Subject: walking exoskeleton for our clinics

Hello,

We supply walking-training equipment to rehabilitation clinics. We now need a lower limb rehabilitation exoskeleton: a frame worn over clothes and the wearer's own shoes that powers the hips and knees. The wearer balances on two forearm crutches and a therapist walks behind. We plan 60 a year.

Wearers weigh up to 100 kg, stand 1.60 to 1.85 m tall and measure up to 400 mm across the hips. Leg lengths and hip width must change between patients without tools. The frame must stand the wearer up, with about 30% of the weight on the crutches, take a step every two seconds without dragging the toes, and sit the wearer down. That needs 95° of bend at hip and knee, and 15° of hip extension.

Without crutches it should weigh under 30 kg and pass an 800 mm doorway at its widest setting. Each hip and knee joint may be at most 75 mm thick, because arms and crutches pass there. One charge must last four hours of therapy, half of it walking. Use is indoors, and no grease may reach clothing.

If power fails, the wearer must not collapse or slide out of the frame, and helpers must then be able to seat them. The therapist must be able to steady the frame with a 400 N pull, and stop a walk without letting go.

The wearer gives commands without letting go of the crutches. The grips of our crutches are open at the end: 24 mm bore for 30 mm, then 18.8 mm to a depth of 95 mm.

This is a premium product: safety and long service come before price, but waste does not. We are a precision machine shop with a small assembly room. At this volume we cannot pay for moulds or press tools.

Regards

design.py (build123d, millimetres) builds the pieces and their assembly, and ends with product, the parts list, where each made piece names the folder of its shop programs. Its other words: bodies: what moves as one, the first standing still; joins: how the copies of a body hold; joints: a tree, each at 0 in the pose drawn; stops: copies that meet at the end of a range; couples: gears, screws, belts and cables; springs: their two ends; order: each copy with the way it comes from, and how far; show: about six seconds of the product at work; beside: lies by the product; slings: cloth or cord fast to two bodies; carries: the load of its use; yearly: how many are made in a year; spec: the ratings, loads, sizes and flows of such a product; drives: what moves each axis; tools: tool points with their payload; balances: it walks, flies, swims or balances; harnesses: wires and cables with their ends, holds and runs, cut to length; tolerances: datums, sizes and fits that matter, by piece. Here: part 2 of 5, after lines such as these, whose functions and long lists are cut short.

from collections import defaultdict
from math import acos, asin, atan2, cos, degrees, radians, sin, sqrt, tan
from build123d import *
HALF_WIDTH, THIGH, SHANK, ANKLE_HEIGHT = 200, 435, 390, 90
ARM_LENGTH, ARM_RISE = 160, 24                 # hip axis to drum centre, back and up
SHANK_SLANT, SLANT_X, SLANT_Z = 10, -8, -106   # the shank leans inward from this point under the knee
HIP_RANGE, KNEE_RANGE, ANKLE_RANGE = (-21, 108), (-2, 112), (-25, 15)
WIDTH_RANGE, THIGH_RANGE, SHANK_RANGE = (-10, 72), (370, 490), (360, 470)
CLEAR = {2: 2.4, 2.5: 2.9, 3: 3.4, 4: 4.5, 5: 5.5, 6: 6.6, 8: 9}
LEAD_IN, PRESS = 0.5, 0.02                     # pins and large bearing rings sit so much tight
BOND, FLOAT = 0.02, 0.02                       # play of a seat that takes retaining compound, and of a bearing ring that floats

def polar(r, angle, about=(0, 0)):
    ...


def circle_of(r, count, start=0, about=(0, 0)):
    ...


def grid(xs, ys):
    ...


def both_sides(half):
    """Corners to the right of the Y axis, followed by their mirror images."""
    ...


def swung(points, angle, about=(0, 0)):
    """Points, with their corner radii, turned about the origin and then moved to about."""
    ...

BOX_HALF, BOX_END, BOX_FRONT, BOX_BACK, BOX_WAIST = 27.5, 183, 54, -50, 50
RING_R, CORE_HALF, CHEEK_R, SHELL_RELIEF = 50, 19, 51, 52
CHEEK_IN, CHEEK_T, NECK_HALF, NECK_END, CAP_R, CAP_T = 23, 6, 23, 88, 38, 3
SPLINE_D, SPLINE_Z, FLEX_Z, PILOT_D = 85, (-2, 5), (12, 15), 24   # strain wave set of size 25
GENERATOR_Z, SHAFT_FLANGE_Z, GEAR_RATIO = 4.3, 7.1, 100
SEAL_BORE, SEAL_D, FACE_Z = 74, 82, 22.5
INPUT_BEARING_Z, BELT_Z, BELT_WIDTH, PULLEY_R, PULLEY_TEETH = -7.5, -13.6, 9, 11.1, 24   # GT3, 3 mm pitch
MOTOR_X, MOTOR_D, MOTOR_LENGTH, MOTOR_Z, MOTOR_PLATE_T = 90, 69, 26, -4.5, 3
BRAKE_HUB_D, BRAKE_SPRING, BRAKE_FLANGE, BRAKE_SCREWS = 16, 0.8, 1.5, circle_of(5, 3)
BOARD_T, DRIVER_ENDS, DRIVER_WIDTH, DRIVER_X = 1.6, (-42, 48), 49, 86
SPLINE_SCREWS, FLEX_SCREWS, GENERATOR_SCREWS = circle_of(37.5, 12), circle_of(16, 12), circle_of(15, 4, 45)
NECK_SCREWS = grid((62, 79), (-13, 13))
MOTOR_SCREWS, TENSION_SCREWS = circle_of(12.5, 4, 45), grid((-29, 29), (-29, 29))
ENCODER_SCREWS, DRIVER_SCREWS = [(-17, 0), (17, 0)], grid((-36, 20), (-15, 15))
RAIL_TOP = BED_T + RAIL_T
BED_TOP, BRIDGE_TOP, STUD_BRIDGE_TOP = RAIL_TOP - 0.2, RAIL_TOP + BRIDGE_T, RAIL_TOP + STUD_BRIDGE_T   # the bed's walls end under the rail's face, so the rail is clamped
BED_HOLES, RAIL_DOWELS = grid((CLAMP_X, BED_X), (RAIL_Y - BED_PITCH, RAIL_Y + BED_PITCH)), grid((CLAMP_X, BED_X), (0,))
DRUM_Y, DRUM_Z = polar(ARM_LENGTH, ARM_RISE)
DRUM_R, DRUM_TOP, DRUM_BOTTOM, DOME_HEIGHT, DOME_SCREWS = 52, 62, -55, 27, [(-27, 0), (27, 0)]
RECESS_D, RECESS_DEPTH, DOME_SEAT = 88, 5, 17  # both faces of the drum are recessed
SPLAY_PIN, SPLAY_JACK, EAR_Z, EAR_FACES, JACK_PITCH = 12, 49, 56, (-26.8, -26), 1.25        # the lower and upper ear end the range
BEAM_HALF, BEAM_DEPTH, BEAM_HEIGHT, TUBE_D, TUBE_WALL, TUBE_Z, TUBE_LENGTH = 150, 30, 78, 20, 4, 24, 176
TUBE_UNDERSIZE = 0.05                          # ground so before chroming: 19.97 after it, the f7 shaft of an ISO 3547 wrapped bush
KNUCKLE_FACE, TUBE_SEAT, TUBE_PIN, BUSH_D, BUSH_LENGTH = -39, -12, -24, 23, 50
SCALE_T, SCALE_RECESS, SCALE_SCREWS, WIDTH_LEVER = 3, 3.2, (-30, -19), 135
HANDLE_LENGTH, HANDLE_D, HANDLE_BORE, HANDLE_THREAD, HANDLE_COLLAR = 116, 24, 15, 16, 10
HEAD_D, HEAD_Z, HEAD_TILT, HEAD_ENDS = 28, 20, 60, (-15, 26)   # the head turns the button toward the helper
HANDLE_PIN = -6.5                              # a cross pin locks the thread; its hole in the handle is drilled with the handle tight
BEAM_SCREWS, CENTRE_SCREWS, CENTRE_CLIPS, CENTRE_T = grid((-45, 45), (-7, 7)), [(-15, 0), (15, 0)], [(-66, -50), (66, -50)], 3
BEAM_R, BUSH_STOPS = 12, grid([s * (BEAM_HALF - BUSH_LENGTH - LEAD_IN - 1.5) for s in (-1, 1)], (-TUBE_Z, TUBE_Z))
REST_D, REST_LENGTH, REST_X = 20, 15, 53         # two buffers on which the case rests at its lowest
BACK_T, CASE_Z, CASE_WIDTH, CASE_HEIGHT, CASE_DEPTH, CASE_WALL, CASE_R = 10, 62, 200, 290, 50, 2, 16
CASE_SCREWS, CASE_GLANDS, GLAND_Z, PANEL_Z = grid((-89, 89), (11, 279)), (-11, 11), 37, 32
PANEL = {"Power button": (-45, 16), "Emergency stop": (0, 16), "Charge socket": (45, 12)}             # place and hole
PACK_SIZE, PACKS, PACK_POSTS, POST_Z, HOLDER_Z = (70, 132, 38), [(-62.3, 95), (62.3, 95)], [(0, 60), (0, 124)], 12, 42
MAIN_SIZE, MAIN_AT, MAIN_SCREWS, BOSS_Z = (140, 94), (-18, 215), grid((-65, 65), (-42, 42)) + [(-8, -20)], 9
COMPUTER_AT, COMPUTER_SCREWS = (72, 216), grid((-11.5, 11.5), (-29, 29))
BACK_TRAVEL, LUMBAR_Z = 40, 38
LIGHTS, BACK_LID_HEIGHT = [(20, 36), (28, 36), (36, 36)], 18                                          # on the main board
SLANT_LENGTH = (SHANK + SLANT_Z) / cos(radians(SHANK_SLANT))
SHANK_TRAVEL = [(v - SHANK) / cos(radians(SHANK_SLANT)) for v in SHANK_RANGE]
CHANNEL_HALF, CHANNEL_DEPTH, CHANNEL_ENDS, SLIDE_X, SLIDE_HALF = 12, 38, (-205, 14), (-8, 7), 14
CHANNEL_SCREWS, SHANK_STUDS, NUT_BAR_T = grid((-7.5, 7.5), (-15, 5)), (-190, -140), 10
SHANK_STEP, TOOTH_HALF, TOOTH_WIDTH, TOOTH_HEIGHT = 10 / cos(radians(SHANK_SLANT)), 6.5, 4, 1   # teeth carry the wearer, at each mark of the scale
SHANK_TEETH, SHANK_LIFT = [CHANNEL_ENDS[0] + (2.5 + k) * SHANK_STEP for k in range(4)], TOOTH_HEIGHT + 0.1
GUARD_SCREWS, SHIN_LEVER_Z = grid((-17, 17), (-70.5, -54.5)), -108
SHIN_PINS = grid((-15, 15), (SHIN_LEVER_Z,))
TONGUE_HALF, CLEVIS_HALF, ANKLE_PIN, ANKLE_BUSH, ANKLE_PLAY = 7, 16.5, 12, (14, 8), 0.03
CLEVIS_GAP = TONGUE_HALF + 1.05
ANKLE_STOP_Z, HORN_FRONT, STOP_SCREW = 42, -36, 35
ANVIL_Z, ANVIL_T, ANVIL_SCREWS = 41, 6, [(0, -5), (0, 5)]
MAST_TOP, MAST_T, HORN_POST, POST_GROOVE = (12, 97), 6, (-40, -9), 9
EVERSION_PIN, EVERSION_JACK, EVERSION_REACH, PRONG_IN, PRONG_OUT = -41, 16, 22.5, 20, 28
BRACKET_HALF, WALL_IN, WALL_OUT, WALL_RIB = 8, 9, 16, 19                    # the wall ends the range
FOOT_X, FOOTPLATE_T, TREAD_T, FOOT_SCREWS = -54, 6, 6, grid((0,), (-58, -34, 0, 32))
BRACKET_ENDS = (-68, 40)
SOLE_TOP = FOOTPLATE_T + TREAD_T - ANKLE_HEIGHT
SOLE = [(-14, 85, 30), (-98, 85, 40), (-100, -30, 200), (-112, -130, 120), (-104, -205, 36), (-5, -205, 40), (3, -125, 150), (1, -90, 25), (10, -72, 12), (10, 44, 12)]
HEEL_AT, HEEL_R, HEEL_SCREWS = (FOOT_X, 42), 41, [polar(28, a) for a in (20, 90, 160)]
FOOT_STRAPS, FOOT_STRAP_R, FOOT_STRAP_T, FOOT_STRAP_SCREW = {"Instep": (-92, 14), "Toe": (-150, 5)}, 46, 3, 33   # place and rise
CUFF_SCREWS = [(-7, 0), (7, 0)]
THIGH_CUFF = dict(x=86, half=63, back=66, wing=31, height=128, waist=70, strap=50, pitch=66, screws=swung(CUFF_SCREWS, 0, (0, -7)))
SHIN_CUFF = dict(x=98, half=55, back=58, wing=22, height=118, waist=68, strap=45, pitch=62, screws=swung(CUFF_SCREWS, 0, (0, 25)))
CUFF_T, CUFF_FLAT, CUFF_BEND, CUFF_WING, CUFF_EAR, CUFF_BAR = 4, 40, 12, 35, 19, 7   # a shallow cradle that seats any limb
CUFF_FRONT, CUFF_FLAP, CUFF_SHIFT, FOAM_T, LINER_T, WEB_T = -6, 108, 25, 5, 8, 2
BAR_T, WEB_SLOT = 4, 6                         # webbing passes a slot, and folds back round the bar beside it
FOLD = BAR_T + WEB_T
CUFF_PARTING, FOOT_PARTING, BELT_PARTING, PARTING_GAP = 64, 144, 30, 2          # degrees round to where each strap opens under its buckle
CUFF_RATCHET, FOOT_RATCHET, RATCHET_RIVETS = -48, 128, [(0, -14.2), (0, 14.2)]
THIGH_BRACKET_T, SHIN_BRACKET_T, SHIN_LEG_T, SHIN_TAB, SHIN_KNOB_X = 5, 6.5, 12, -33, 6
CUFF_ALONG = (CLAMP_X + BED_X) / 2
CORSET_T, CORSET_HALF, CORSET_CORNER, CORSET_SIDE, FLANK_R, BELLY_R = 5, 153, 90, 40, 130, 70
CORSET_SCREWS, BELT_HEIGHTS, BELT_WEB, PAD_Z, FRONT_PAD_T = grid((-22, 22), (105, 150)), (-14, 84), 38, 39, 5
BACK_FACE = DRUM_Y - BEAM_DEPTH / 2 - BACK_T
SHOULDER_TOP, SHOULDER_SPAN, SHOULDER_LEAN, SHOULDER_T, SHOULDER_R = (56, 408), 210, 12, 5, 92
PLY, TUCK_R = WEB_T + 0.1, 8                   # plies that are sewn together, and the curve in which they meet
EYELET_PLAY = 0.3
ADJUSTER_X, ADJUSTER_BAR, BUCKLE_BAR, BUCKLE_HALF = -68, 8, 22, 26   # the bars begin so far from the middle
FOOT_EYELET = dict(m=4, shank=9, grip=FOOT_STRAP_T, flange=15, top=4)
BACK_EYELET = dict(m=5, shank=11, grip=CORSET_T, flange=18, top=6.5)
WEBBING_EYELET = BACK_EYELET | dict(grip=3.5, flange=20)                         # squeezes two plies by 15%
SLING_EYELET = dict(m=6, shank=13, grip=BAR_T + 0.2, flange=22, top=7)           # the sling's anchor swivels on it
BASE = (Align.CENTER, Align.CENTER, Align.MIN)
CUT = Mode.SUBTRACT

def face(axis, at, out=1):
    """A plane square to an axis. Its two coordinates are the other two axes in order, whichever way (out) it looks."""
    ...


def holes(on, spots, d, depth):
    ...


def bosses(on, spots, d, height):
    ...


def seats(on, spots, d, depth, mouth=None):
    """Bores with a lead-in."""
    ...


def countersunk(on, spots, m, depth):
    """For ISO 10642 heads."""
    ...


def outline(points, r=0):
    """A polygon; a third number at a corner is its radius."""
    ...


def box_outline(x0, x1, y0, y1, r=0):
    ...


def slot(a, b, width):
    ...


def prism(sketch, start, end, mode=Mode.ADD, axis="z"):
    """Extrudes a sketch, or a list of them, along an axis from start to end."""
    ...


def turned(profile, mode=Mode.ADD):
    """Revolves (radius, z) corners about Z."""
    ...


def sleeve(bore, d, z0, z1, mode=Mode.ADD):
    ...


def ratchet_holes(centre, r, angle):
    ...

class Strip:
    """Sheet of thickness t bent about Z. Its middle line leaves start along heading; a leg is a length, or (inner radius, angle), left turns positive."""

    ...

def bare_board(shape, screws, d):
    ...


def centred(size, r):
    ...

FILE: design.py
def make_encoder_board():
    return bare_board(outline([(-19.8, -4), (-12, -11), (12, -11), (19.8, -4), (19.8, 4), (12, 11), (-12, 11), (-19.8, 4)], 2), ENCODER_SCREWS, 2.2)


def make_thermal_pad():  # squeezed from 3 to 2.5
    with BuildPart() as pad:
        Box(24, 36, 3, align=BASE)
    return pad.part


def make_circular_spline():
    with BuildPart() as spline:
        sleeve(63.6, SPLINE_D, *SPLINE_Z)
        holes(face("z", SPLINE_Z[1]), SPLINE_SCREWS, CLEAR[3], 7)
    return spline.part


def make_flexspline():
    with BuildPart() as cup:
        turned([(30.8, SPLINE_Z[0]), (31.6, SPLINE_Z[0]), (31.6, SPLINE_Z[1]), (31.3, SPLINE_Z[1] + 1), (31.3, 14), (20.5, 14), (20.5, FLEX_Z[1]),
                (PILOT_D / 2, FLEX_Z[1]), (PILOT_D / 2, FLEX_Z[0]), (20.5, FLEX_Z[0]), (21.5, 13.5), (30.8, 13.5)])
        holes(face("z", FLEX_Z[1]), FLEX_SCREWS, CLEAR[4], 3)
    return cup.part


def make_wave_generator():
    with BuildPart() as cam:
        sleeve(PILOT_D, 61.4, SPLINE_Z[0], GENERATOR_Z)
        sleeve(49, 58, GENERATOR_Z - 1, GENERATOR_Z, CUT)
        sleeve(49, 58, SPLINE_Z[0], SPLINE_Z[0] + 1, CUT)
        holes(face("z", GENERATOR_Z), GENERATOR_SCREWS, 3, 7)
    return cam.part


def make_motor_stator():
    with BuildPart() as stator:
        turned([(3.05, 0), (MOTOR_D / 2, 0), (MOTOR_D / 2, 3), (17, 3), (17, 21), (3.05, 21)])
        with Locations((0, 0, 6)), PolarLocations(23, 18):
            Box(14, 5, 14, align=BASE)
        holes(face("z", 0, -1), MOTOR_SCREWS, 3, 7)
    return stator.part


MOTOR_SHAFT, MOTOR_FLAT = 13.1, 2.5


def make_motor_rotor():
    r = MOTOR_D / 2
    with BuildPart() as rotor:
        turned([(0, -MOTOR_SHAFT), (3 - BOND / 2, -MOTOR_SHAFT), (3 - BOND / 2, 21.1), (8, 21.1), (8, 23), (r - 4, 23), (r - 4, 4), (r, 4), (r, MOTOR_LENGTH - 2), (r - 2, MOTOR_LENGTH), (0, MOTOR_LENGTH)])
        holes(face("z", MOTOR_LENGTH), circle_of(20, 6), 14, 3)
        holes(face("z", MOTOR_LENGTH), BRAKE_SCREWS, 3, 4.9)
        prism(box_outline(MOTOR_FLAT, 4, -3, 3), -MOTOR_SHAFT, -5, CUT)
    return rotor.part


def pulley(bore, flanged):
    half = BELT_WIDTH / 2 + (0.5 if flanged else 0.2)
    with BuildPart() as wheel:
        sleeve(bore, 2 * PULLEY_R, -half, half)
        holes(face("z", half), circle_of(PULLEY_R - 0.3, PULLEY_TEETH, 180 / PULLEY_TEETH), 1.9, 2 * half)
        if flanged:                                           # the flanges flare
            for s in (-1, 1):
                turned([(r, s * (half + z)) for r, z in ((bore / 2, 0), (12, 0), (13, 0.15), (13, 0.5), (bore / 2, 0.5))])
        else:                                                 # its boss stops on the shaft's shoulder
            sleeve(bore, 12, half, INPUT_BEARING_Z - BELT_Z)
        holes(face("x", PULLEY_R), [(0, 0)], 3, PULLEY_R)
    return wheel.part


def make_motor_pulley():
    return pulley(6, True)


def make_input_pulley():
    return pulley(8, False)


def make_toothed_belt():
    with BuildPart() as belt:
        prism(slot((0, 0), (MOTOR_X, 0), 2 * PULLEY_R + 2.4), -BELT_WIDTH / 2, BELT_WIDTH / 2)
        prism(slot((0, 0), (MOTOR_X, 0), 2 * PULLEY_R), -BELT_WIDTH / 2, BELT_WIDTH / 2, CUT)
    return belt.part


def make_lip_seal():
    with BuildPart() as seal:
        turned([(SEAL_BORE / 2, 0), (SEAL_BORE / 2 + 0.8, 0), (SEAL_BORE / 2 + 1.6, 2), (SEAL_D / 2 - 1, 2), (SEAL_D / 2 - 1, 0), (SEAL_D / 2 + 0.1, 0),
                (SEAL_D / 2 + 0.1, 3), (SEAL_BORE / 2 + 0.8, 3), (SEAL_BORE / 2, 0.8)])
    return seal.part


# ======================================================================== pelvis and back
HIP_IN_ARM, ARM_POCKET, ARM_POCKET_TOP = (-DRUM_Y, -DRUM_Z), (-63, -47), -11
ARM_FLANK = [(NECK_END, NECK_HALF), (133, 44)]
ARM_COVER_SIZE, ARM_COVER_T, ARM_COVER_SCREWS = (42, 44), 1, grid((-15, 6), (-18.5, 18.5))
FLANK_FOOT, FLANK_TOP = map(Vector, swung(ARM_FLANK, ARM_RISE, HIP_IN_ARM))
FLANK_WAY = (FLANK_TOP - FLANK_FOOT).normalized()
ARM_COVER = Plane(FLANK_FOOT + 26.5 * FLANK_WAY, x_dir=FLANK_WAY, z_dir=Vector(0, 0, 1).cross(FLANK_WAY)).location


def make_hip_arm():
    """About the drum's centre: X back, Y up, Z across. The same piece serves both sides."""
    half, upper = BEAM_DEPTH / 2, [(40, NECK_HALF), (*ARM_FLANK[0], 20), ARM_FLANK[1]]
    with BuildPart() as arm:
        with BuildSketch() as plan:
            Circle(DRUM_R)
            add(outline(swung([(x, -y, *r) for x, y, *r in upper] + upper[::-1], ARM_RISE, HIP_IN_ARM)))
            add(box_outline(-16, 16, 0, DRUM_TOP, 2))
            fillet([v for v in plan.vertices() if abs(abs(v.X) - 16) < 0.01 and v.Y < DRUM_R], 7)
            add(outline([(0, 0), (-55, -50), (-14, DRUM_BOTTOM), (12, DRUM_BOTTOM, 8), polar(DRUM_R, -55)]))   # land for the lower jack screw
            with Locations(HIP_IN_ARM):
                Circle(SHELL_RELIEF, mode=CUT)
            add(box_outline(-half - 0.1, half, -44, 44, 4.5), mode=CUT)
            for sx, sy in grid((-1, 1), (-1, 1)):
                add(outline([(sx * x, sy * y) for x, y in ((20, 10), (48, 10), (38, 30), (20, 45))], 5.5), mode=CUT)
            add(slot(*swung([(64, 0), (79, 0)], ARM_RISE, HIP_IN_ARM), 13), mode=CUT)
        extrude(amount=CHEEK_IN, both=True)
        for side in (face("z", CHEEK_IN), face("z", -CHEEK_IN, -1)):
            holes(side, swung(NECK_SCREWS, ARM_RISE, HIP_IN_ARM), 6, 15)
            holes(side, [(0, 0)], RECESS_D, RECESS_DEPTH)
            holes(side, DOME_SCREWS, 4, RECESS_DEPTH + 10.5)
            holes(side, [(0, DRUM_TOP + HANDLE_PIN)], 4 - PRESS, 16)
        holes(face("x", DRUM_R), [(0, 0)], SPLAY_PIN - PRESS, DRUM_R + 34)
        prism(box_outline(*ARM_POCKET, -15, 15, 6.5), DRUM_BOTTOM, ARM_POCKET_TOP, CUT, "y")   # lightens it from below
        holes(face("y", DRUM_TOP), [(0, 0)], 20, 20)
        holes(face("y", DRUM_BOTTOM, -1), [(0, 0)], 4, 8)
        holes(lambda u, v: ARM_COVER * Pos(u, v), ARM_COVER_SCREWS, 3, 5)
    return arm.part


def make_arm_cover():
    with BuildPart() as cover:
        prism(centred(ARM_COVER_SIZE, 2), 0, ARM_COVER_T)
        holes(face("z", ARM_COVER_T), ARM_COVER_SCREWS, CLEAR[3], ARM_COVER_T)
    return cover.part


def make_left_knuckle():
    """Joins the slide tubes to the hip arm: X outward, Y back, Z up."""
    half = BEAM_DEPTH / 2
    with BuildPart() as knuckle:
        lower, upper = ([(KNUCKLE_FACE, s * EAR_Z, 3), (ear, s * EAR_Z, 0.5), (ear, s * 37, 4.2), (-7, s * 37, 3), (-7, s * 18, 7), (14, s * 10, 8)] for s, ear in zip((-1, 1), EAR_FACES))
        prism(outline(lower + upper[::-1]), -half, half, axis="y")
        prism(box_outline(KNUCKLE_FACE - 6, -10, -10.1, 10.1, 4), half - SCALE_RECESS, half, CUT, "y")
        seats(face("x", KNUCKLE_FACE, -1), [(0, -TUBE_Z), (0, TUBE_Z)], TUBE_D + 0.1, TUBE_SEAT - KNUCKLE_FACE)
        back = face("y", half)
        seats(back, [(0, 0)], SPLAY_PIN + 0.05, BEAM_DEPTH)
        holes(face("x", KNUCKLE_FACE, -1), [(0, -SPLAY_JACK), (0, SPLAY_JACK)], 8, -CHEEK_IN - KNUCKLE_FACE)
        holes(back, [(TUBE_PIN, -TUBE_Z), (TUBE_PIN, TUBE_Z)], 5 - PRESS, BEAM_DEPTH)
        holes(face("y", half - SCALE_RECESS), [(x, 0) for x in SCALE_SCREWS], 4, 11)
    return knuckle.part


def make_right_knuckle():
    with BuildPart() as knuckle:
        add(make_left_knuckle())
        mirror(about=Plane.YZ, mode=Mode.REPLACE)
    return knuckle.part


TUBE_R = (TUBE_D - TUBE_UNDERSIZE) / 2
TUBE_NOSE = [(TUBE_D / 2 - LEAD_IN, TUBE_LENGTH), (TUBE_R, TUBE_LENGTH - 1.5)]   # leads into the bush


def make_slide_tube():
    with BuildPart() as tube:
        turned([(TUBE_R, 0), (TUBE_D / 2 - TUBE_WALL, 0), (TUBE_D / 2 - TUBE_WALL, TUBE_LENGTH)] + TUBE_NOSE)
        holes(face("x", TUBE_D / 2), [(0, TUBE_SEAT - TUBE_PIN)], 5, TUBE_D)
    return tube.part


def make_pelvic_beam():
    """X across, Y up, Z back."""
    half = BEAM_DEPTH / 2
    with BuildPart() as beam:
        prism(box_outline(-BEAM_HEIGHT / 2, BEAM_HEIGHT / 2, -half, half, BEAM_R), -BEAM_HALF, BEAM_HALF, axis="x")
        for s in (-1, 1):
            prism(box_outline(s * 26, s * (BEAM_HALF + 10), -10.5, 10.5, 6), half - SCALE_RECESS, half, CUT)
            seats(face("x", s * BEAM_HALF, s), [(-TUBE_Z, 0), (TUBE_Z, 0)], BUSH_D, BEAM_HALF)
            prism(box_outline(s * 53, s * 128, -10, 10, 6.5), -half, 9, CUT)
        prism(box_outline(-37, 37, -10, 10, 6.5), -half, 0, CUT)
        holes(face("z", half), BUSH_STOPS, 3, half)
        holes(face("z", half), [(-WIDTH_LEVER, 0), (WIDTH_LEVER, 0)], 6, 22)
        holes(face("z", half), CENTRE_SCREWS, 5, 13)
        holes(face("z", -half, -1), BEAM_SCREWS, 6, 20)
    return beam.part


WIDTH_TICKS = [BEAM_HALF - HALF_WIDTH - v for v in range(WIDTH_RANGE[0], WIDTH_RANGE[1], 5)]


def make_width_scale():
    """Clamped to the beam by a lever; the slot's ends stop the slide."""
    lever = WIDTH_LEVER - HALF_WIDTH
    with BuildPart() as bar:
        prism(box_outline(-150, -11, -10, 10, 4), 0, SCALE_T)
        prism(slot((lever - WIDTH_RANGE[1] + 0.2, 0), (lever - WIDTH_RANGE[0] - 0.2, 0), 6.4), 0, SCALE_T, CUT)
        countersunk(face("z", SCALE_T), [(x, 0) for x in SCALE_SCREWS], 4, SCALE_T)
        prism([box_outline(x - 0.1, x + 0.1, 5, 9) for x in WIDTH_TICKS], SCALE_T - 0.3, SCALE_T, CUT)
    return bar.part


def make_drum_dome():
    with BuildPart() as dome:
        turned([(DRUM_R, 0), (DRUM_R, 15, 24), (37, DOME_HEIGHT, 2), (33.5, DOME_HEIGHT), (32.5, DOME_HEIGHT - 1.5), (14, DOME_HEIGHT - 1.5), (13, DOME_HEIGHT), (0, DOME_HEIGHT),
                (0, DOME_HEIGHT - 4), (37, DOME_HEIGHT - 4), (DRUM_R - 2.5, 13.5, 21), (DRUM_R - 2.5, 0)])
        bosses(face("z", -RECESS_DEPTH), DOME_SCREWS, 12, DOME_HEIGHT + RECESS_DEPTH - 3)
        holes(face("z", DOME_HEIGHT), DOME_SCREWS, CLEAR[4], DOME_HEIGHT + RECESS_DEPTH)
        holes(face("z", DOME_HEIGHT), DOME_SCREWS, 8, DOME_HEIGHT - DOME_SEAT)
        prism(slot((0, 0), (0, 3), 7), -DRUM_R - 1, 5 - DRUM_R, CUT, "y")              # lets out the handle button's lead
        for s in (-1, 1):
            holes(face("x", s * DRUM_R, s), [(-12, 6)], 4, 8)
    return dome.part


HANDLE_OUTSIDE = [(8.8, -HANDLE_THREAD), (10, 1.2 - HANDLE_THREAD), (10, 0), (14, 0), (14, HANDLE_COLLAR - 1), (13, HANDLE_COLLAR), (HANDLE_D / 2, HANDLE_COLLAR),
                  (HANDLE_D / 2, HANDLE_LENGTH - 1), (HANDLE_D / 2 - 1, HANDLE_LENGTH)]
HANDLE_RELIEF = (18, 3)


def make_handle():
    with BuildPart() as handle:                               # M20 x 1.5 below
        turned([(HANDLE_BORE / 2, -HANDLE_THREAD)] + HANDLE_OUTSIDE + [(HANDLE_BORE / 2, HANDLE_LENGTH)])
        sleeve(HANDLE_RELIEF[0], 21, -HANDLE_RELIEF[1], 0, CUT)
        holes(face("x", 10), [(0, HANDLE_PIN)], 4, 5)
    return handle.part


HEAD_FACE = Pos(0, 0, HEAD_Z) * Rot(-HEAD_TILT, 0, 0) * Pos(0, 0, HEAD_ENDS[1])


def make_handle_head():
    length = HEAD_ENDS[1] - HEAD_ENDS[0]
    with BuildPart() as barrel:
        turned([(0, -length), (HEAD_D / 2, -length, 8), (HEAD_D / 2, 0, 1.5), (0, 0)])
    with BuildPart() as head:
        turned([(0, -14), (HANDLE_BORE / 2 - 0.6, -14), (HANDLE_BORE / 2 - 0.1, -13), (HANDLE_BORE / 2 - 0.1, 0), (HANDLE_D / 2, 0), (HANDLE_D / 2, HEAD_Z), (0, HEAD_Z)])
        add(HEAD_FACE * barrel.part)
        holes(lambda u, v: HEAD_FACE, [(0, 0)], 16.2, length - 7)
        holes(face("z", HEAD_Z), [(0, 0)], 10, HEAD_Z + 14)
    return head.part


def make_handle_grip():
    with BuildPart() as grip:
        turned([(HANDLE_D / 2, 0), (16.5, 0, 3), (16.5, 100, 3), (HANDLE_D / 2, 100)])
    return grip.part


CASE_RESTS = grid((-REST_X, REST_X), (CASE_Z - REST_D / 2,))


def make_centre_plate():
    with BuildPart() as plate:
        prism(box_outline(-74, 74, -72, CASE_Z - 1, 5), 0, CENTRE_T)
        prism(box_outline(-26, 26, 38, CASE_Z + 10, 5), 0, CENTRE_T, CUT)                     # the cables' glands
        prism(outline([(-24, -62), (24, -62), (18, -42), (-18, -42)], 5), 0, CENTRE_T, CUT)   # takes the hook of the fitting stand
        holes(face("z", CENTRE_T), CENTRE_SCREWS + CASE_RESTS, CLEAR[5], CENTRE_T)
        holes(face("z", CENTRE_T), CENTRE_CLIPS, 4, CENTRE_T)
    return plate.part


SHOULDER_SCREWS = [(s * x, z) for s in (-1, 1) for x, z in (SHOULDER_TOP, polar(SHOULDER_SPAN, SHOULDER_LEAN - 90, SHOULDER_TOP))]


def height_slots(level, width):
    """Round the screws in the beam, over the back's whole travel."""
    return [slot((x, level + y), (x, level - y - BACK_TRAVEL + 0.7), width) for x, y in BEAM_SCREWS if y > 0]


def make_back_plate():
    """About the beam's middle: X across, Y up, Z forward. Its slots set the back's height. Two spars, tapered like the moment,
    carry both hips' torque from the slots to the shoulder screws: at any height the rated 94 N m is 65 MPa in them and 125 under the screws' heads, the peak 270."""
    top = CASE_Z + CASE_HEIGHT - 1
    half = [(60, -64, 8), (66, -36, 20), (66, 54, 10), (98, 65, 7), (98, 81, 7), (65, 78, 8), (64, 122, 10), (108, 129, 7), (108, 146, 7), (63.5, 136, 8),
            (61, 333, 8), (97, 333, 7), (97, top - 2, 7), (48, top, 8), (40, top - 5, 8)]
    lower, middle, upper = [(20, -54), (12, -33), (12, 8), (28, 31)], [(32, 49), (37, 76)], [(39, 94), (48, 260), (51, top - 13)]
    with BuildPart() as plate:
        prism(outline(both_sides(half)), 0, BACK_T)
        prism(height_slots(0, 7.4), 0, BACK_T, CUT)
        prism([outline(both_sides(window), 7) for window in (lower, middle, upper)], 0, BACK_T, CUT)
        countersunk(face("z", BACK_T), [(x, CASE_Z + y) for x, y in CASE_SCREWS], 5, BACK_T)
        holes(face("z", BACK_T), [(x, z - DRUM_Z) for x, z in CORSET_SCREWS + SHOULDER_SCREWS], 5, BACK_T)
    return plate.part


def case_room(inset=0):
    """The inside of the back case; its corners stay solid for the screws."""
    x, low, high, corner = CASE_WIDTH / 2 - CASE_WALL - inset, 6 + inset, CASE_HEIGHT - CASE_WALL - inset, 23
    return outline([(corner - x, low), (x - corner, low), (x, low + corner - 3), (x, high - corner), (x - corner, high), (corner - x, high), (-x, high - corner), (-x, low + corner - 3)], 9)


def make_back_case():
    """X across, Y up, Z back."""
    with BuildPart() as case:
        prism(box_outline(-CASE_WIDTH / 2, CASE_WIDTH / 2, 0, CASE_HEIGHT, CASE_R), 0, CASE_DEPTH)
        prism(case_room(), CASE_WALL, CASE_DEPTH, CUT)
        floor, main, computer = face("z", CASE_WALL), swung(MAIN_SCREWS, 0, MAIN_AT), swung(COMPUTER_SCREWS, 0, COMPUTER_AT)
        w, h = PACK_SIZE[0] / 2 + 1.7, PACK_SIZE[1] / 2 + 1.7
        for x, y in PACKS:                                    # fences round the packs
            inner = x - w if x > 0 else x + w
            prism([slot((1.04 * x - 5, y + h), (1.04 * x + 5, y + h), 3), slot((x - 12, y - h), (x + 12, y - h), 3), slot((inner, y - 16), (inner, y + 16), 3)], CASE_WALL, BOSS_Z)
        bosses(floor, main, 7, BOSS_Z - CASE_WALL)
        bosses(floor, computer, 6, BOSS_Z - CASE_WALL)
        bosses(floor, PACK_POSTS, 10, POST_Z - CASE_WALL)
        holes(face("z", BOSS_Z), main, 3, BOSS_Z)
        holes(face("z", BOSS_Z), computer, 2.5, BOSS_Z)
        holes(face("z", POST_Z), PACK_POSTS, 4, POST_Z)
        holes(face("z", CASE_DEPTH), CASE_SCREWS, 4, 12)
        holes(face("z", 0, -1), CASE_SCREWS, 5, 15)
        holes(face("y", 0, -1), [(x, GLAND_Z) for x in CASE_GLANDS], 10, 7)
        for x, d in PANEL.values():
            holes(face("y", CASE_HEIGHT), [(x, PANEL_Z)], d + 0.2, CASE_WALL + 1)
    return case.part


def make_back_lid():
    wall, half, lights = 2.5, CASE_WIDTH / 2, swung(LIGHTS, 0, MAIN_AT)
    with BuildPart() as lid:
        prism(box_outline(-half, half, 0, CASE_HEIGHT, CASE_R), 0, BACK_LID_HEIGHT)
        fillet(lid.edges().group_by(Axis.Z)[-1], 10)
        prism(case_room(0.4), -2, 0)
        prism(case_room(0.4 + wall), -2, BACK_LID_HEIGHT - wall, CUT)
        prism([box_outline(5 - half, half - 5, y - 1, y + 1) for y in (90, 165)], 8, BACK_LID_HEIGHT - 1)
        prism([slot((-40, y), (40, y), 2.5) for y in (30, 37, 44, 196, 203, 210)], 10, BACK_LID_HEIGHT, CUT)   # vents
        top = face("z", BACK_LID_HEIGHT)
        holes(top, CASE_SCREWS, CLEAR[4], BACK_LID_HEIGHT)
        holes(top, CASE_SCREWS, 8, BACK_LID_HEIGHT - 8)
        holes(top, lights, 3.1, wall)
    return lid.part


def make_pack_holder():
    with BuildPart() as holder:
        prism(box_outline(-85, 85, 48, 136, 8), 0, 2)
        prism([box_outline(s * 10, s * 70, 72, 112, 6) for s in (-1, 1)], 0, 2, CUT)
        holes(face("z", 2), PACK_POSTS, CLEAR[4], 2)
    return holder.part


def make_pack_pad():  # squeezed from 3 to 2
    with BuildPart() as pad:
        prism(centred((50, 86), 4), 0, 3)
    return pad.part


def make_battery_pack():  # fourteen 18650 cells in shrink sleeve
    with BuildPart() as pack:
        prism(box_outline(-PACK_SIZE[1] / 2, PACK_SIZE[1] / 2, 0, PACK_SIZE[2], 4), -PACK_SIZE[0] / 2, PACK_SIZE[0] / 2, axis="x")
    return pack.part


def make_main_board():
    return bare_board(centred(MAIN_SIZE, 3), MAIN_SCREWS, 3.2)


def make_computer_module():
    with BuildPart() as module:
        add(bare_board(centred((30, 65), 3), COMPUTER_SCREWS, 2.7))
        prism([box_outline(-7, 7, -6, 8), box_outline(-6, 6, 12, 24)], BOARD_T, BOARD_T + 2)
        prism(box_outline(-5, 5, -22, -17), BOARD_T, BOARD_T + 6)
    return module.part


# ======================================================================== shank, ankle and foot
SLANT = Pos(SLANT_X, 0, SLANT_Z) * Rot(0, SHANK_SLANT, 0)      # the channel's place under the knee


def make_knee_block():
    """Between the knee cheeks, about the knee axis. The channel nests in its slanted seat."""
    with BuildPart() as block:
        prism(outline([(-CHEEK_IN, -40), (-CHEEK_IN, -NECK_END), (-14, -142, 3), (6, -142, 3), (CHEEK_IN, -125), (CHEEK_IN, -40)]), -NECK_HALF, NECK_HALF, axis="y")
        holes(face("x", CHEEK_IN), [(0, 0)], 2 * SHELL_RELIEF, 2 * CHEEK_IN)
        seat = box_outline(-CHANNEL_DEPTH / 2 - 0.03, CHANNEL_DEPTH / 2 + 0.03, -60, CHANNEL_ENDS[1] + 0.5, 5.5)
        extrude(SLANT * (Plane.YZ.offset(CHANNEL_HALF) * seat.face()), 40, dir=-SLANT.x_axis.direction, mode=CUT)
        holes(lambda y, z: SLANT * face("x", CHANNEL_HALF, -1)(y, z), CHANNEL_SCREWS, 5, 14)
        for side in (-1, 1):
            holes(face("x", side * CHEEK_IN, side), [(y, -r) for r, y in NECK_SCREWS], 6, 15)
            holes(face("y", side * NECK_HALF, side), GUARD_SCREWS, 4, 9)
        holes(face("x", CHEEK_IN), [(0, SHIN_LEVER_Z)] + SHIN_PINS, 6, 14)
        prism(slot((0, -63), (0, -79), 14), -CHEEK_IN, CHEEK_IN, CUT, "x")
    return block.part


def make_knee_guard():
    with BuildPart() as guard:
        prism(outline([(-CHEEK_IN, -48), (-CHEEK_IN, -78), (-12, -90), (12, -90), (CHEEK_IN, -78), (CHEEK_IN, -48)], 3), 0, 2)
        holes(face("z", 2), GUARD_SCREWS, CLEAR[4], 2)
    return guard.part


def make_shank_channel():
    half = CHANNEL_DEPTH / 2
    with BuildPart() as channel:
        prism(outline([(-half, CHANNEL_ENDS[0], 2), (half, CHANNEL_ENDS[0], 2), (half, CHANNEL_ENDS[1] - 5), (half - 3.5, CHANNEL_ENDS[1] - 0.5),
                       (3.5 - half, CHANNEL_ENDS[1] - 0.5), (-half, CHANNEL_ENDS[1] - 5)]), -CHANNEL_HALF, CHANNEL_HALF, axis="x")
        chamfer(channel.faces().sort_by(Axis.X)[-1].edges(), 1.5)
        prism(box_outline(-CHANNEL_HALF, SLIDE_X[1], -SLIDE_HALF - 0.05, SLIDE_HALF + 0.05), CHANNEL_ENDS[0], CHANNEL_ENDS[1], CUT)
        prism([slot((-TOOTH_HALF, z), (TOOTH_HALF, z), TOOTH_WIDTH) for z in SHANK_TEETH], SLIDE_X[1] - TOOTH_HEIGHT, SLIDE_X[1], axis="x")
        inside = face("x", SLIDE_X[1], -1)
        countersunk(inside, CHANNEL_SCREWS, 5, 5)
        holes(inside, [(0, z) for z in SHANK_STUDS], CLEAR[6], 5)
    return channel.part

def make_shank_slide():
    """Runs dry in the channel, on a PTFE coating cured in air, and ends in the ankle's clevis; the ankle axis is at the origin."""
    upright, gap = Rot(0, -SHANK_SLANT, 0), CLEVIS_GAP
    top = SLANT_LENGTH + SHANK_STUDS[1] + SHANK_TRAVEL[1]
    bottom = SLANT_LENGTH + SHANK_STUDS[0] + SHANK_TRAVEL[0]
    with BuildPart() as slide:
        ears = swung([(-CLEVIS_HALF, 28, 8), (-CLEVIS_HALF, -20), (CLEVIS_HALF, -20), (CLEVIS_HALF, 28, 8)], SHANK_SLANT)
        prism(outline([(SLIDE_X[0], top + 12), (SLIDE_X[0], 46, 12), *ears, (SLIDE_X[1], 46, 12), (SLIDE_X[1], top + 12)]), -SLIDE_HALF, SLIDE_HALF, axis="y")
        prism(outline(swung([(-gap, -30), (gap, -30), (gap, 17.5, 4), (-gap, 17.5, 4)], SHANK_SLANT)), -SLIDE_HALF, SLIDE_HALF, CUT, "y")
        prism(slot((0, 0), (0, 400), 2 * SLIDE_HALF), -30, 30, Mode.INTERSECT, "x")
        prism(slot((0, bottom + 0.3), (0, top - 0.3), CLEAR[6]), *SLIDE_X, CUT, "x")
        holes(lambda y, z: upright * face("x", CLEVIS_HALF)(y, z), [(0, 0)], ANKLE_BUSH[0], 2 * CLEVIS_HALF)
        for side in (-1, 1):
            holes(face("y", side * SLIDE_HALF, side), swung(ANVIL_SCREWS, 0, (0, ANVIL_Z)), 4, 9)
        ticks = [SLANT_LENGTH + CHANNEL_ENDS[0] + (v - SHANK) / cos(radians(SHANK_SLANT)) for v in range(SHANK_RANGE[0], SHANK_RANGE[1] + 1, 10)]
        prism([slot((10, z), (12.5, z), 1.2) for z in ticks], SLIDE_X[1] - 0.3, SLIDE_X[1] + 1, CUT, "x")
        notches = [SLANT_LENGTH + SHANK_TEETH[0] + SHANK_TRAVEL[0] + k * SHANK_STEP for k in range(len(ticks) + len(SHANK_TEETH) - 1)]
        prism([slot((-TOOTH_HALF, z), (TOOTH_HALF, z), TOOTH_WIDTH + 0.2) for z in notches], SLIDE_X[1] - SHANK_LIFT, SLIDE_X[1], CUT, "x")
    return slide.part


def make_nut_bar():
    with BuildPart() as bar:
        prism(box_outline(-10, 10, SHANK_STUDS[0] - 10, SHANK_STUDS[1] + 10, 5), 0, NUT_BAR_T)
        holes(face("z", NUT_BAR_T), [(0, z) for z in SHANK_STUDS], 6, NUT_BAR_T)
    return bar.part


def make_stop_anvil():
    """Hardened; the toes-up stop screw lands on one end, the spring mast stands on the other."""
    with BuildPart() as anvil:
        prism(box_outline(-13, MAST_TOP[0] + 6.5, -11, 11, 3), 0, ANVIL_T)
        countersunk(face("z", ANVIL_T), ANVIL_SCREWS, 4, ANVIL_T)
        holes(face("z", ANVIL_T), swung(ANVIL_SCREWS, 0, (MAST_TOP[0], 0)), 4, ANVIL_T)
    return anvil.part


def make_spring_mast():
    top = MAST_TOP[1] - ANVIL_Z
    with BuildPart() as mast:
        prism(box_outline(-6.5, 6.5, -11, top + 7, 4), 0, MAST_T)
        countersunk(face("z", MAST_T), ANVIL_SCREWS, 4, MAST_T)
        holes(face("z", MAST_T), [(0, top)], 5, MAST_T)
    return mast.part


STOP_SEAT = Rot(ANKLE_RANGE[1], 0, 0) * face("y", HORN_FRONT, -1)(0, ANKLE_STOP_Z)   # the stop screw's place in the tongue
HORN_T = 13.5


def make_ankle_tongue():
    """Its front horn carries the stop screw and the spring; its rear horn meets the shank, toes down."""
    back, top, bottom = HORN_FRONT + HORN_T, ANKLE_STOP_Z + 9, EVERSION_PIN - EVERSION_REACH
    front = swung([(-15.5, 14.5, 8), (back, 27, 10), (back, top, 2), (HORN_FRONT, top, 2), (HORN_FRONT, 30, 20)], ANKLE_RANGE[1])
    rear = swung([(20, 26, 2), (SLIDE_HALF, 26, 1), (SLIDE_HALF, 9, 3.2)], ANKLE_RANGE[0])
    with BuildPart() as tongue:
        prism(outline([(4, 12, 8), *front, (HORN_POST[0] - 7, HORN_POST[1] - 7, 6), (-PRONG_IN, -21, 3.5),
                       (-PRONG_IN, bottom, 4), (PRONG_IN, bottom, 4), (PRONG_IN, -9, 10), *rear]), -TONGUE_HALF, TONGUE_HALF, axis="x")
        side = face("x", TONGUE_HALF)
        holes(side, [(0, 0)], ANKLE_PIN - ANKLE_PLAY - PRESS, 2 * TONGUE_HALF)
        holes(side, [HORN_POST], 5, 2 * TONGUE_HALF)
        holes(lambda u, v: STOP_SEAT, [(0, 0)], 8, HORN_T + 0.5)
        holes(face("y", PRONG_IN), [(0, EVERSION_PIN)], 8.05, 2 * PRONG_IN)
    return tongue.part


PIN_END, PIN_R = CLEVIS_HALF + 0.2, (ANKLE_PIN - ANKLE_PLAY) / 2
PIN_GROOVE = (9, (-PIN_END - 1.15, -PIN_END))                  # DIN 6799 clip 9
PIN_OUTSIDE = [(PIN_R - 0.6, -PIN_END - 3.2), (PIN_R, -PIN_END - 2.6), (PIN_R, PIN_END), (8.5, PIN_END), (8.5, PIN_END + 1), (7.5, PIN_END + 2)]


def make_ankle_pin():
    with BuildPart() as pin:
        turned([(0, PIN_OUTSIDE[0][1])] + PIN_OUTSIDE + [(0, PIN_OUTSIDE[-1][1])])
        sleeve(PIN_GROOVE[0], ANKLE_PIN + 1, *PIN_GROOVE[1], CUT)
    return pin.part


def make_left_foot_bracket():
    top, gable = EVERSION_PIN + 9, EVERSION_PIN + EVERSION_REACH
    prong = [(PRONG_OUT, SOLE_TOP + 15, 3.5), (PRONG_OUT, top, 3), (PRONG_IN + 0.03, top, 1), (PRONG_IN + 0.03, SOLE_TOP + 13, 3.5)]
    wall = outline(both_sides([(20, SOLE_TOP + 5, 4), (PRONG_OUT, SOLE_TOP + 17, 4), (PRONG_OUT, top + 1, 3), (9, gable, 3)]))
    toe, heel = BRACKET_ENDS
    side = outline([(heel, SOLE_TOP), (heel, SOLE_TOP + 15, 4), *prong, *[(-y, *rest) for y, *rest in prong[:0:-1]],
                    (-PRONG_OUT - 8, SOLE_TOP + 27, 12), (toe, SOLE_TOP + 14, 5), (toe, SOLE_TOP)])
    with BuildPart() as bracket:
        prism(side, -BRACKET_HALF, BRACKET_HALF, axis="x")
        prism(side & wall, BRACKET_HALF, WALL_IN, axis="x")
        prism(wall, WALL_IN, WALL_OUT, axis="x")
        prism(box_outline(-8, 8, EVERSION_PIN - EVERSION_REACH - 1, gable, 5), WALL_OUT, WALL_RIB, axis="x")
        holes(face("y", PRONG_OUT), [(0, EVERSION_PIN)], 8 - PRESS, 2 * PRONG_OUT + 8)
        holes(face("x", WALL_RIB), [(0, EVERSION_PIN + z) for z in (-EVERSION_JACK, EVERSION_JACK)], 8, WALL_RIB - WALL_IN)
        holes(face("z", SOLE_TOP, -1), FOOT_SCREWS, 5, 13)
    return bracket.part


def make_right_foot_bracket():
    with BuildPart() as bracket:
        add(make_left_foot_bracket())
        mirror(about=Plane.YZ, mode=Mode.REPLACE)
    return bracket.part


def make_left_footplate():
    with BuildPart() as plate:
        prism(outline(SOLE), -FOOTPLATE_T, 0)
        prism([box_outline(-76, -32, -192, -146, 14), box_outline(-86, -46, -52, 28, 16)], -FOOTPLATE_T, 0, CUT)   # lighten it away from the load's path
        countersunk(face("z", -FOOTPLATE_T, -1), FOOT_SCREWS, 5, FOOTPLATE_T)
        straps = [(FOOT_X + s * FOOT_STRAP_SCREW, y) for y, _ in FOOT_STRAPS.values() for s in (-1, 1)]
        holes(face("z", 0), straps + swung(HEEL_SCREWS, 0, HEEL_AT), 4, FOOTPLATE_T)
    return plate.part


def make_right_footplate():
    with BuildPart() as plate:
        add(make_left_footplate())
        mirror(about=Plane.YZ, mode=Mode.REPLACE)
    return plate.part


def make_tread():
    with BuildPart() as tread:
        prism(outline(SOLE), -TREAD_T / 2, TREAD_T / 2)
        prism(box_outline(-8, 20, *BRACKET_ENDS, 5), -TREAD_T / 2, TREAD_T / 2, CUT)        # reaches the bracket's screws
    return tread.part


def make_heel_cup():
    with BuildPart() as cup:
        turned([(20, 0), (HEEL_R, 0), (HEEL_R + 3, 20, 50), (HEEL_R + 2, 40), (HEEL_R - 1, 40), (HEEL_R, 20, 47), (HEEL_R - 2.6, 4, 3), (20, 4)])
        prism(outline([(-60, -1), (2, -1), (2, 20, 15), (22, 41), (-60, 41)]), -50, 50, CUT, "x")
        countersunk(face("z", 4), HEEL_SCREWS, 4, 4)
    return cup.part


def foot_strap_strip(name):
    """The strap carries the ratchet, the tab on the other side of the shoe the ladder."""
    place, half = name.split()
    s, sweep = (1, FOOT_PARTING) if half == "strap" else (-1, 180 - FOOT_PARTING)
    return Strip(FOOT_STRAP_T, (s * (FOOT_STRAP_R - 28), FOOT_STRAP_T / 2), 90 - 90 * s, [24, (4, s * 90), FOOT_STRAPS[place][1], (FOOT_STRAP_R, s * (sweep - PARTING_GAP))])


def foot_strap(name):
    with BuildPart() as strap:
        foot_strap_strip(name).extrude(40, 5)
        holes(face("y", FOOT_STRAP_T), [(-FOOT_STRAP_SCREW, 0), (FOOT_STRAP_SCREW, 0)], FOOT_EYELET["shank"] + EYELET_PLAY, FOOT_STRAP_T)
        ratchet_holes((0, FOOT_STRAP_T + 4 + FOOT_STRAPS[name.split()[0]][1]), FOOT_STRAP_R + FOOT_STRAP_T, FOOT_RATCHET)
    return strap.part


FOOT_PAD = Strip(FOAM_T, polar(FOOT_STRAP_R - FOAM_T / 2, 20), 110, [(FOOT_STRAP_R - FOAM_T, 135)])


def make_foot_pad():
    return plain_strip(FOOT_PAD, 54, 10)


def make_instep_strap():
    return foot_strap("Instep strap")


def make_toe_strap():
    return foot_strap("Toe strap")


def make_instep_tab():
    return foot_strap("Instep tab")


def make_toe_tab():
    return foot_strap("Toe tab")


# ======================================================================== cuffs and harness; a cuff stands about the limb's middle, X outward
# Girth inside the padding: the thigh cuff is drawn at 380 and lets out to 570, the shin cuff at 330 to 490, by the flap's hook tape and the ratchet.
def shell_strip(cuff):
    tip = Strip(CUFF_T, (0, cuff["back"] - CUFF_T / 2), 0, [CUFF_FLAT / 2, (CUFF_BEND, -CUFF_WING), cuff["wing"]]).at(2, 1)
    return Strip(CUFF_T, tip, 180 - CUFF_WING, [cuff["wing"], (CUFF_BEND, CUFF_WING), CUFF_FLAT, (CUFF_BEND, CUFF_WING), cuff["wing"]])


def cuff_flank(cuff):
    """A strap's way from the cradle's tip to the limb's side: where it leaves, the inner radius of its curve, and the straight after it."""
    x, y = shell_strip(cuff).at(0, 0, FOLD / 2)
    r = (cuff["half"] + WEB_T / 2 - x) / (1 - sin(radians(CUFF_WING)))
    return (x, y), r - WEB_T / 2, y - r * cos(radians(CUFF_WING)) - CUFF_FRONT


def liner_strip(cuff):
    tip, r, side = cuff_flank(cuff)
    x, y = polar((WEB_T + LINER_T) / 2, 270 - CUFF_WING, tip)
    slope, corner = (cuff["back"] - CUFF_T - LINER_T / 2 - y) / sin(radians(CUFF_WING)), 1.5 * LINER_T * tan(radians(CUFF_WING / 2))
    half = [side, (r - LINER_T, 90 - CUFF_WING), slope - corner, (LINER_T, CUFF_WING)]
    return Strip(LINER_T, (cuff["half"] - LINER_T / 2, CUFF_FRONT), 90, half + [2 * (x - slope * cos(radians(CUFF_WING)) - corner)] + half[::-1])


def doubled(legs, turn, back):
    """Webbing that runs along legs, folds to the left (turn 1) or right (-1) round a bar, and comes back outside the last few of them."""
    return legs + [(BAR_T / 2, 180 * turn)] + [(leg[0] + FOLD, -leg[1]) if isinstance(leg, tuple) else leg for leg in legs[:-back - 1:-1]]


def backward(legs):
    return [(leg[0], -leg[1]) if isinstance(leg, tuple) else leg for leg in legs[::-1]]


def cuff_webbing(cuff, s, sweep, back, end):
    """From the parting in front round the side s of the limb, through the cradle's slot and back."""
    _, r, side = cuff_flank(cuff)
    x, y = polar(cuff["half"] + WEB_T / 2, -sweep, (0, CUFF_FRONT))
    return Strip(WEB_T, (s * x, y), 90 - s * sweep, doubled([(cuff["half"], s * sweep), side, (r, s * (90 - CUFF_WING)), CUFF_BAR], -s, back) + [end])


def strap_strip(cuff):  # the flap closes on hook tape
    return cuff_webbing(cuff, -1, 180 - CUFF_PARTING - PARTING_GAP, 3, (cuff["half"] + FOLD, CUFF_FLAP))


def tab_strip(cuff):  # its loop is drawn together and sewn shut
    return cuff_webbing(cuff, 1, CUFF_PARTING - PARTING_GAP, 1, (18, CUFF_WING - 90))


def strap_pad_strip(cuff):
    return Strip(FOAM_T, polar(cuff["half"] - FOAM_T / 2, -3, (0, CUFF_FRONT)), -93, [(cuff["half"] - FOAM_T, -174)])


def cuff_shell(cuff):
    strip, web = shell_strip(cuff), cuff["strap"] / 2 + 1
    with BuildPart() as shell:
        strip.extrude(cuff["height"], 5)
        for s in (-1, 1):
            wing = Plane((s * strip.start[0], strip.start[1], 0), x_dir=polar(1, 90 + s * (90 - CUFF_WING)), z_dir=polar(1, 90 - s * CUFF_WING))
            for up in (-1, 1):
                level = up * cuff["pitch"] / 2
                extrude(wing * box_outline(CUFF_BAR, CUFF_BAR + WEB_SLOT, level - web, level + web, 1).face(), CUFF_T, both=True, mode=CUT)
                extrude(wing * box_outline(CUFF_EAR, CUFF_EAR + 42, up * cuff["waist"] / 2, up * cuff["height"], 2.5).face(), 25, both=True, mode=CUT)
        countersunk(face("y", cuff["back"] - CUFF_T, -1), cuff["screws"], 5, CUFF_T)
    return shell.part


def cuff_strap(cuff, strip=strap_strip):
    with BuildPart() as strap:
        strip(cuff).extrude(cuff["strap"], 6)
        ratchet_holes((0, CUFF_FRONT), cuff["half"] + WEB_T, CUFF_RATCHET)
    return strap.part


def eyelet(m, shank, grip, flange, top):
    """Stands in a hole of the webbing, so that its screw clamps metal on metal."""
    with BuildPart() as bush:
        turned([(0, 0), (shank / 2, 0), (shank / 2, grip), (flange / 2, grip), (flange / 2, top - 0.4), (flange / 2 - 0.4, top), (0, top)])
        countersunk(face("z", top), [(0, 0)], m, top)
    return bush.part


def make_foot_eyelet():
    return eyelet(**FOOT_EYELET)


def make_back_eyelet():
    return eyelet(**BACK_EYELET)


def make_webbing_eyelet():
    return eyelet(**WEBBING_EYELET)


def make_sling_eyelet():
    return eyelet(**SLING_EYELET)


def plain_strip(strip, width, corner=0):
    with BuildPart() as piece:
        strip.extrude(width, corner)
    return piece.part


def make_thigh_shell():
    return cuff_shell(THIGH_CUFF)


def make_shin_shell():
    return cuff_shell(SHIN_CUFF)


def make_thigh_strap():
    return cuff_strap(THIGH_CUFF)


def make_shin_strap():
    return cuff_strap(SHIN_CUFF)


def make_thigh_tab():
    return cuff_strap(THIGH_CUFF, tab_strip)


def make_shin_tab():
    return cuff_strap(SHIN_CUFF, tab_strip)


def make_thigh_liner():
    return plain_strip(liner_strip(THIGH_CUFF), THIGH_CUFF["height"] + 2, 5)


def make_shin_liner():
    return plain_strip(liner_strip(SHIN_CUFF), SHIN_CUFF["height"] + 2, 5)


def make_thigh_pad():
    return plain_strip(strap_pad_strip(THIGH_CUFF), THIGH_CUFF["strap"] + 10)


def make_shin_pad():
    return plain_strip(strap_pad_strip(SHIN_CUFF), SHIN_CUFF["strap"] + 10)


THIGH_BRACKET_X = HALF_WIDTH - BOX_HALF - RAIL_TOP - THIGH_CUFF["x"]    # its face clamps the inner rail
THIGH_BRACKET = Strip(THIGH_BRACKET_T, (THIGH_BRACKET_X - THIGH_BRACKET_T / 2, -48), 90,
                      [48 + THIGH_CUFF["back"] - 25, (25, 90), THIGH_BRACKET_X - THIGH_BRACKET_T - 25 + 17 + CUFF_SHIFT])
SHIN_REACH, SHIN_RAMP = HALF_WIDTH - SHIN_CUFF["x"], [(-72, 6), (-40, 15)]


def make_thigh_bracket():
    with BuildPart() as bracket:                              # the slots set the cuff's depth, and shift it inward for a thick thigh
        THIGH_BRACKET.extrude(60, 8)
        spots = [(-y, x - CUFF_ALONG) for x, y in BED_HOLES]
        prism([slot((y - 8, z), (y + 8, z), CLEAR[6]) for y, z in spots], THIGH_BRACKET_X - THIGH_BRACKET_T, THIGH_BRACKET_X, CUT, "x")
        prism(slot((CUFF_SCREWS[0][0] - CUFF_SHIFT, 0), CUFF_SCREWS[1], CLEAR[5]), THIGH_CUFF["back"], THIGH_CUFF["back"] + THIGH_BRACKET_T, CUT, "y")
    return bracket.part


def make_left_shin_bracket():
    """About the knee block. One slot sets the cuff's depth, the other its place sideways. At peak torque it bears 96 N m, 185 MPa beside the slot."""
    back, end, outside, tab = SHIN_CUFF["back"], -SHIN_REACH - 28, CHEEK_IN + SHIN_LEG_T, SHIN_TAB - SHIN_BRACKET_T
    with BuildPart() as bracket:
        prism(outline([(-2, SHIN_TAB), (CHEEK_IN, SHIN_TAB, 4), (CHEEK_IN, back, 30), (end, back), (end, back + SHIN_BRACKET_T), (-74, back + SHIN_BRACKET_T, 60),
                       (outside, back + SHIN_LEG_T, 38), (outside, tab, 9), (-2, tab)], 2.5), -15, 15)
        prism(outline([(end - 5, SHIN_RAMP[0][1]), *SHIN_RAMP, (end - 5, 20)]), back - 1, back + SHIN_LEG_T, CUT, "y")   # clears the thigh cuff with the knee on its stop and both cuffs set back
        prism(slot((SHIN_PINS[0][0] - 6, 0), (SHIN_PINS[1][0] + 8, 0), 8.2), CHEEK_IN, outside, CUT, "x")
        prism(slot((-SHIN_REACH - 18, 0), (-SHIN_REACH + 18, 0), CLEAR[5]), back, back + SHIN_BRACKET_T, CUT, "y")
        holes(face("y", SHIN_TAB), [(SHIN_KNOB_X, 0)], 5, SHIN_BRACKET_T)
    return bracket.part


def make_right_shin_bracket():
    with BuildPart() as bracket:
        add(make_left_shin_bracket())
        mirror(about=Plane.XZ, mode=Mode.REPLACE)
    return bracket.part


CORSET_WING = [30, (FLANK_R - CORSET_T, 35), CORSET_SIDE, (CORSET_CORNER - CORSET_T, 90)]
CORSET_HALFWAY = Strip(CORSET_T, (0, BACK_FACE - CORSET_T / 2), 180, [CORSET_HALF - CORSET_CORNER] + CORSET_WING[::-1]).at(4, 1)
CORSET = Strip(CORSET_T, (-CORSET_HALFWAY[0], CORSET_HALFWAY[1]), 55, CORSET_WING + [2 * (CORSET_HALF - CORSET_CORNER)] + CORSET_WING[::-1])
CORSET_EDGES = [(52, 122), (30, 134), (-36, 162), (-36, 172), (-30, 178)]     # lower and upper edge where each leg begins
CORSET_EDGES += CORSET_EDGES[::-1]
BELT_FRONT = 2 * (CORSET_HALF - FLANK_R + (FLANK_R - BELLY_R - 4) * cos(radians(45)))
WAIST_BELT = Strip(WEB_T, (CORSET_HALF + WEB_T / 2, BACK_FACE - CORSET_CORNER), -90,
                   [CORSET_SIDE, (FLANK_R, -45), 4, (BELLY_R, -45), BELT_FRONT, (BELLY_R, -45), 4, (FLANK_R, -45), CORSET_SIDE])
BELLY_Y = WAIST_BELT.at(4)[1] + WEB_T / 2                                    # inner face of the belts in front
BELT_TAB = Strip(WEB_T, WAIST_BELT.start, -90, doubled(WAIST_BELT.legs[:3] + [(BELLY_R, 16.5 - BELT_PARTING)], 1, 3) + [25])
BELT_STRAP = Strip(WEB_T, WAIST_BELT.at(3, (BELT_PARTING + PARTING_GAP) / 45), -135 - BELT_PARTING - PARTING_GAP,
                   [(BELLY_R, BELT_PARTING + PARTING_GAP - 45), BELT_FRONT / 2 - ADJUSTER_X + 1])
SIDE_RUN = Vector(ADJUSTER_X - ADJUSTER_BAR - BAR_T, BELLY_Y - WEB_T / 2) - Vector(WAIST_BELT.at(7))   # from the flank to the adjuster
SIDE_R = (SIDE_RUN.X + SIDE_RUN.Y) / (sqrt(2) - 1)
SIDE_BELT = Strip(WEB_T, WAIST_BELT.at(8, 1), -90, doubled([CORSET_SIDE, (FLANK_R, 45), sqrt(2) * SIDE_RUN.X - SIDE_R, (SIDE_R - WEB_T / 2, 45), BAR_T], -1, 4))
WEBBING_TAIL = Strip(WEB_T, (0, FOLD / 2 - ADJUSTER_BAR), 180, [BAR_T / 2, (BAR_T / 2, 90), 36])
PAD_SEAMS = [((-66, y), (66, y)) for y in (-16, -10, -4, 70)] + [((x, -50), (x, 55)) for x in (-68, 68)]


def make_corset():
    half = CORSET_T / 2
    with BuildPart() as corset:
        for k, leg in enumerate(CORSET.legs):
            count, sections = 6 if isinstance(leg, tuple) else 1, []
            for share in [n / count for n in range(count + 1)]:
                low, high = (a + (b - a) * share for a, b in zip(CORSET_EDGES[k], CORSET_EDGES[k + 1]))
                sections.append(Face(Wire.make_polygon([(*CORSET.at(k, share, left), z) for left, z in ((-half, low), (half, low), (half, high), (-half, high))])))
            loft(sections)
        holes(face("y", BACK_FACE), CORSET_SCREWS, BACK_EYELET["shank"] + EYELET_PLAY, CORSET_T)
        prism(height_slots(DRUM_Z, 13), BACK_FACE - CORSET_T, BACK_FACE, CUT, "y")
    return corset.part


def make_waist_belt():
    return plain_strip(BELT_STRAP, BELT_WEB)


def make_belt_tab():
    return plain_strip(BELT_TAB, BELT_WEB)


def make_side_belt():
    return plain_strip(SIDE_BELT, BELT_WEB)


def make_webbing_tail():
    return plain_strip(WEBBING_TAIL, 25)


def make_belt_tail():
    return flat_piece(box_outline(-BELT_WEB / 2, BELT_WEB / 2, -52, BELT_WEB / 2, 1), WEB_T)


def flat_piece(shape, t):
    with BuildPart() as piece:
        prism(shape, 0, t)
    return piece.part


def make_front_pad():
    with BuildPart() as pad:
        prism(outline([(-74, -72, 35), (0, -98, 110), (74, -72, 35), (74, 92, 42), (-74, 92, 42)]), 0, FRONT_PAD_T)
        prism([slot(a, b, 0.2) for a, b in PAD_SEAMS], FRONT_PAD_T - 0.3, FRONT_PAD_T, CUT)   # quilting seams
    return pad.part


def make_front_cushion():
    return flat_piece(outline([(-68, -68, 30), (0, -92, 105), (68, -68, 30), (68, 88, 38), (-68, 88, 38)]), 8)


def make_pad_webbing():
    return flat_piece(box_outline(-12.5, 12.5, -76, 72), WEB_T)


def make_lumbar_pad():
    """A key reaches the back's height screws through it."""
    return flat_piece(centred((124, 110), 20) - height_slots(DRUM_Z - LUMBAR_Z, 10), 10)


def make_back_pad():
    return flat_piece(outline([(-70, -100), (70, -100), (78, 60), (45, 100), (-45, 100), (-78, 60)], 22), 20)


SHOULDER = Strip(SHOULDER_T, (-SHOULDER_T / 2, -20), 90, [30, (SHOULDER_R, 180), 14])
CHEST_BUCKLE = (-2 * (SHOULDER_R + SHOULDER_T), SHOULDER.at(2)[1] - BUCKLE_HALF)
ARMPIT = [34, (10, 75), (-CHEST_BUCKLE[0] - WEB_T - (SHOULDER_R + 10 + WEB_T) * (1 - cos(radians(75)))) / sin(radians(75)), (SHOULDER_R, -75)]
ARMPIT_START = (-WEB_T / 2, -SHOULDER_SPAN - 20)
HEM_TURN = degrees(acos((PLY + TUCK_R - BAR_T / 2) / (TUCK_R + BAR_T / 2 + WEB_T)))
HEM = Strip(WEB_T, ARMPIT_START, -90, [(BAR_T / 2, -180 - HEM_TURN), (TUCK_R, HEM_TURN), ARMPIT[0] - (TUCK_R + BAR_T / 2 + WEB_T) * sin(radians(HEM_TURN)), (ARMPIT[1][0] - PLY, ARMPIT[1][1]), 25])
SHOULDER_WEBBING = Strip(WEB_T, HEM.at(4, 1), ARMPIT[1][1] - 90,
                         backward(HEM.legs) + doubled(ARMPIT + [CHEST_BUCKLE[1] - BUCKLE_BAR - Strip(WEB_T, ARMPIT_START, 90, ARMPIT).at(3, 1)[1]], 1, 2) + [45])
SHOULDER_HOLES = (0, -SHOULDER_SPAN)


def make_shoulder_strap():
    """From its upper screw to the buckle on the chest: X back, Y up."""
    with BuildPart() as strap:
        SHOULDER.extrude(50, 8)
        holes(face("x", 0.5), [(SHOULDER_HOLES[0], 0)], BACK_EYELET["shank"] + EYELET_PLAY, SHOULDER_T + 1)
    return strap.part


def make_shoulder_webbing():
    """From the lower screw through the buckle; its tail lets out 160 mm. The lower end is folded back 60 and box-stitched, and its eyelet clamps both plies."""
    with BuildPart() as strap:
        SHOULDER_WEBBING.extrude(BELT_WEB, 6)
        holes(face("x", 0.5), [(SHOULDER_HOLES[1], 0)], WEBBING_EYELET["shank"] + EYELET_PLAY, PLY + WEB_T + 1)
    return strap.part


SLING_HALF = HALF_WIDTH - BOX_HALF - STUD_BRIDGE_TOP
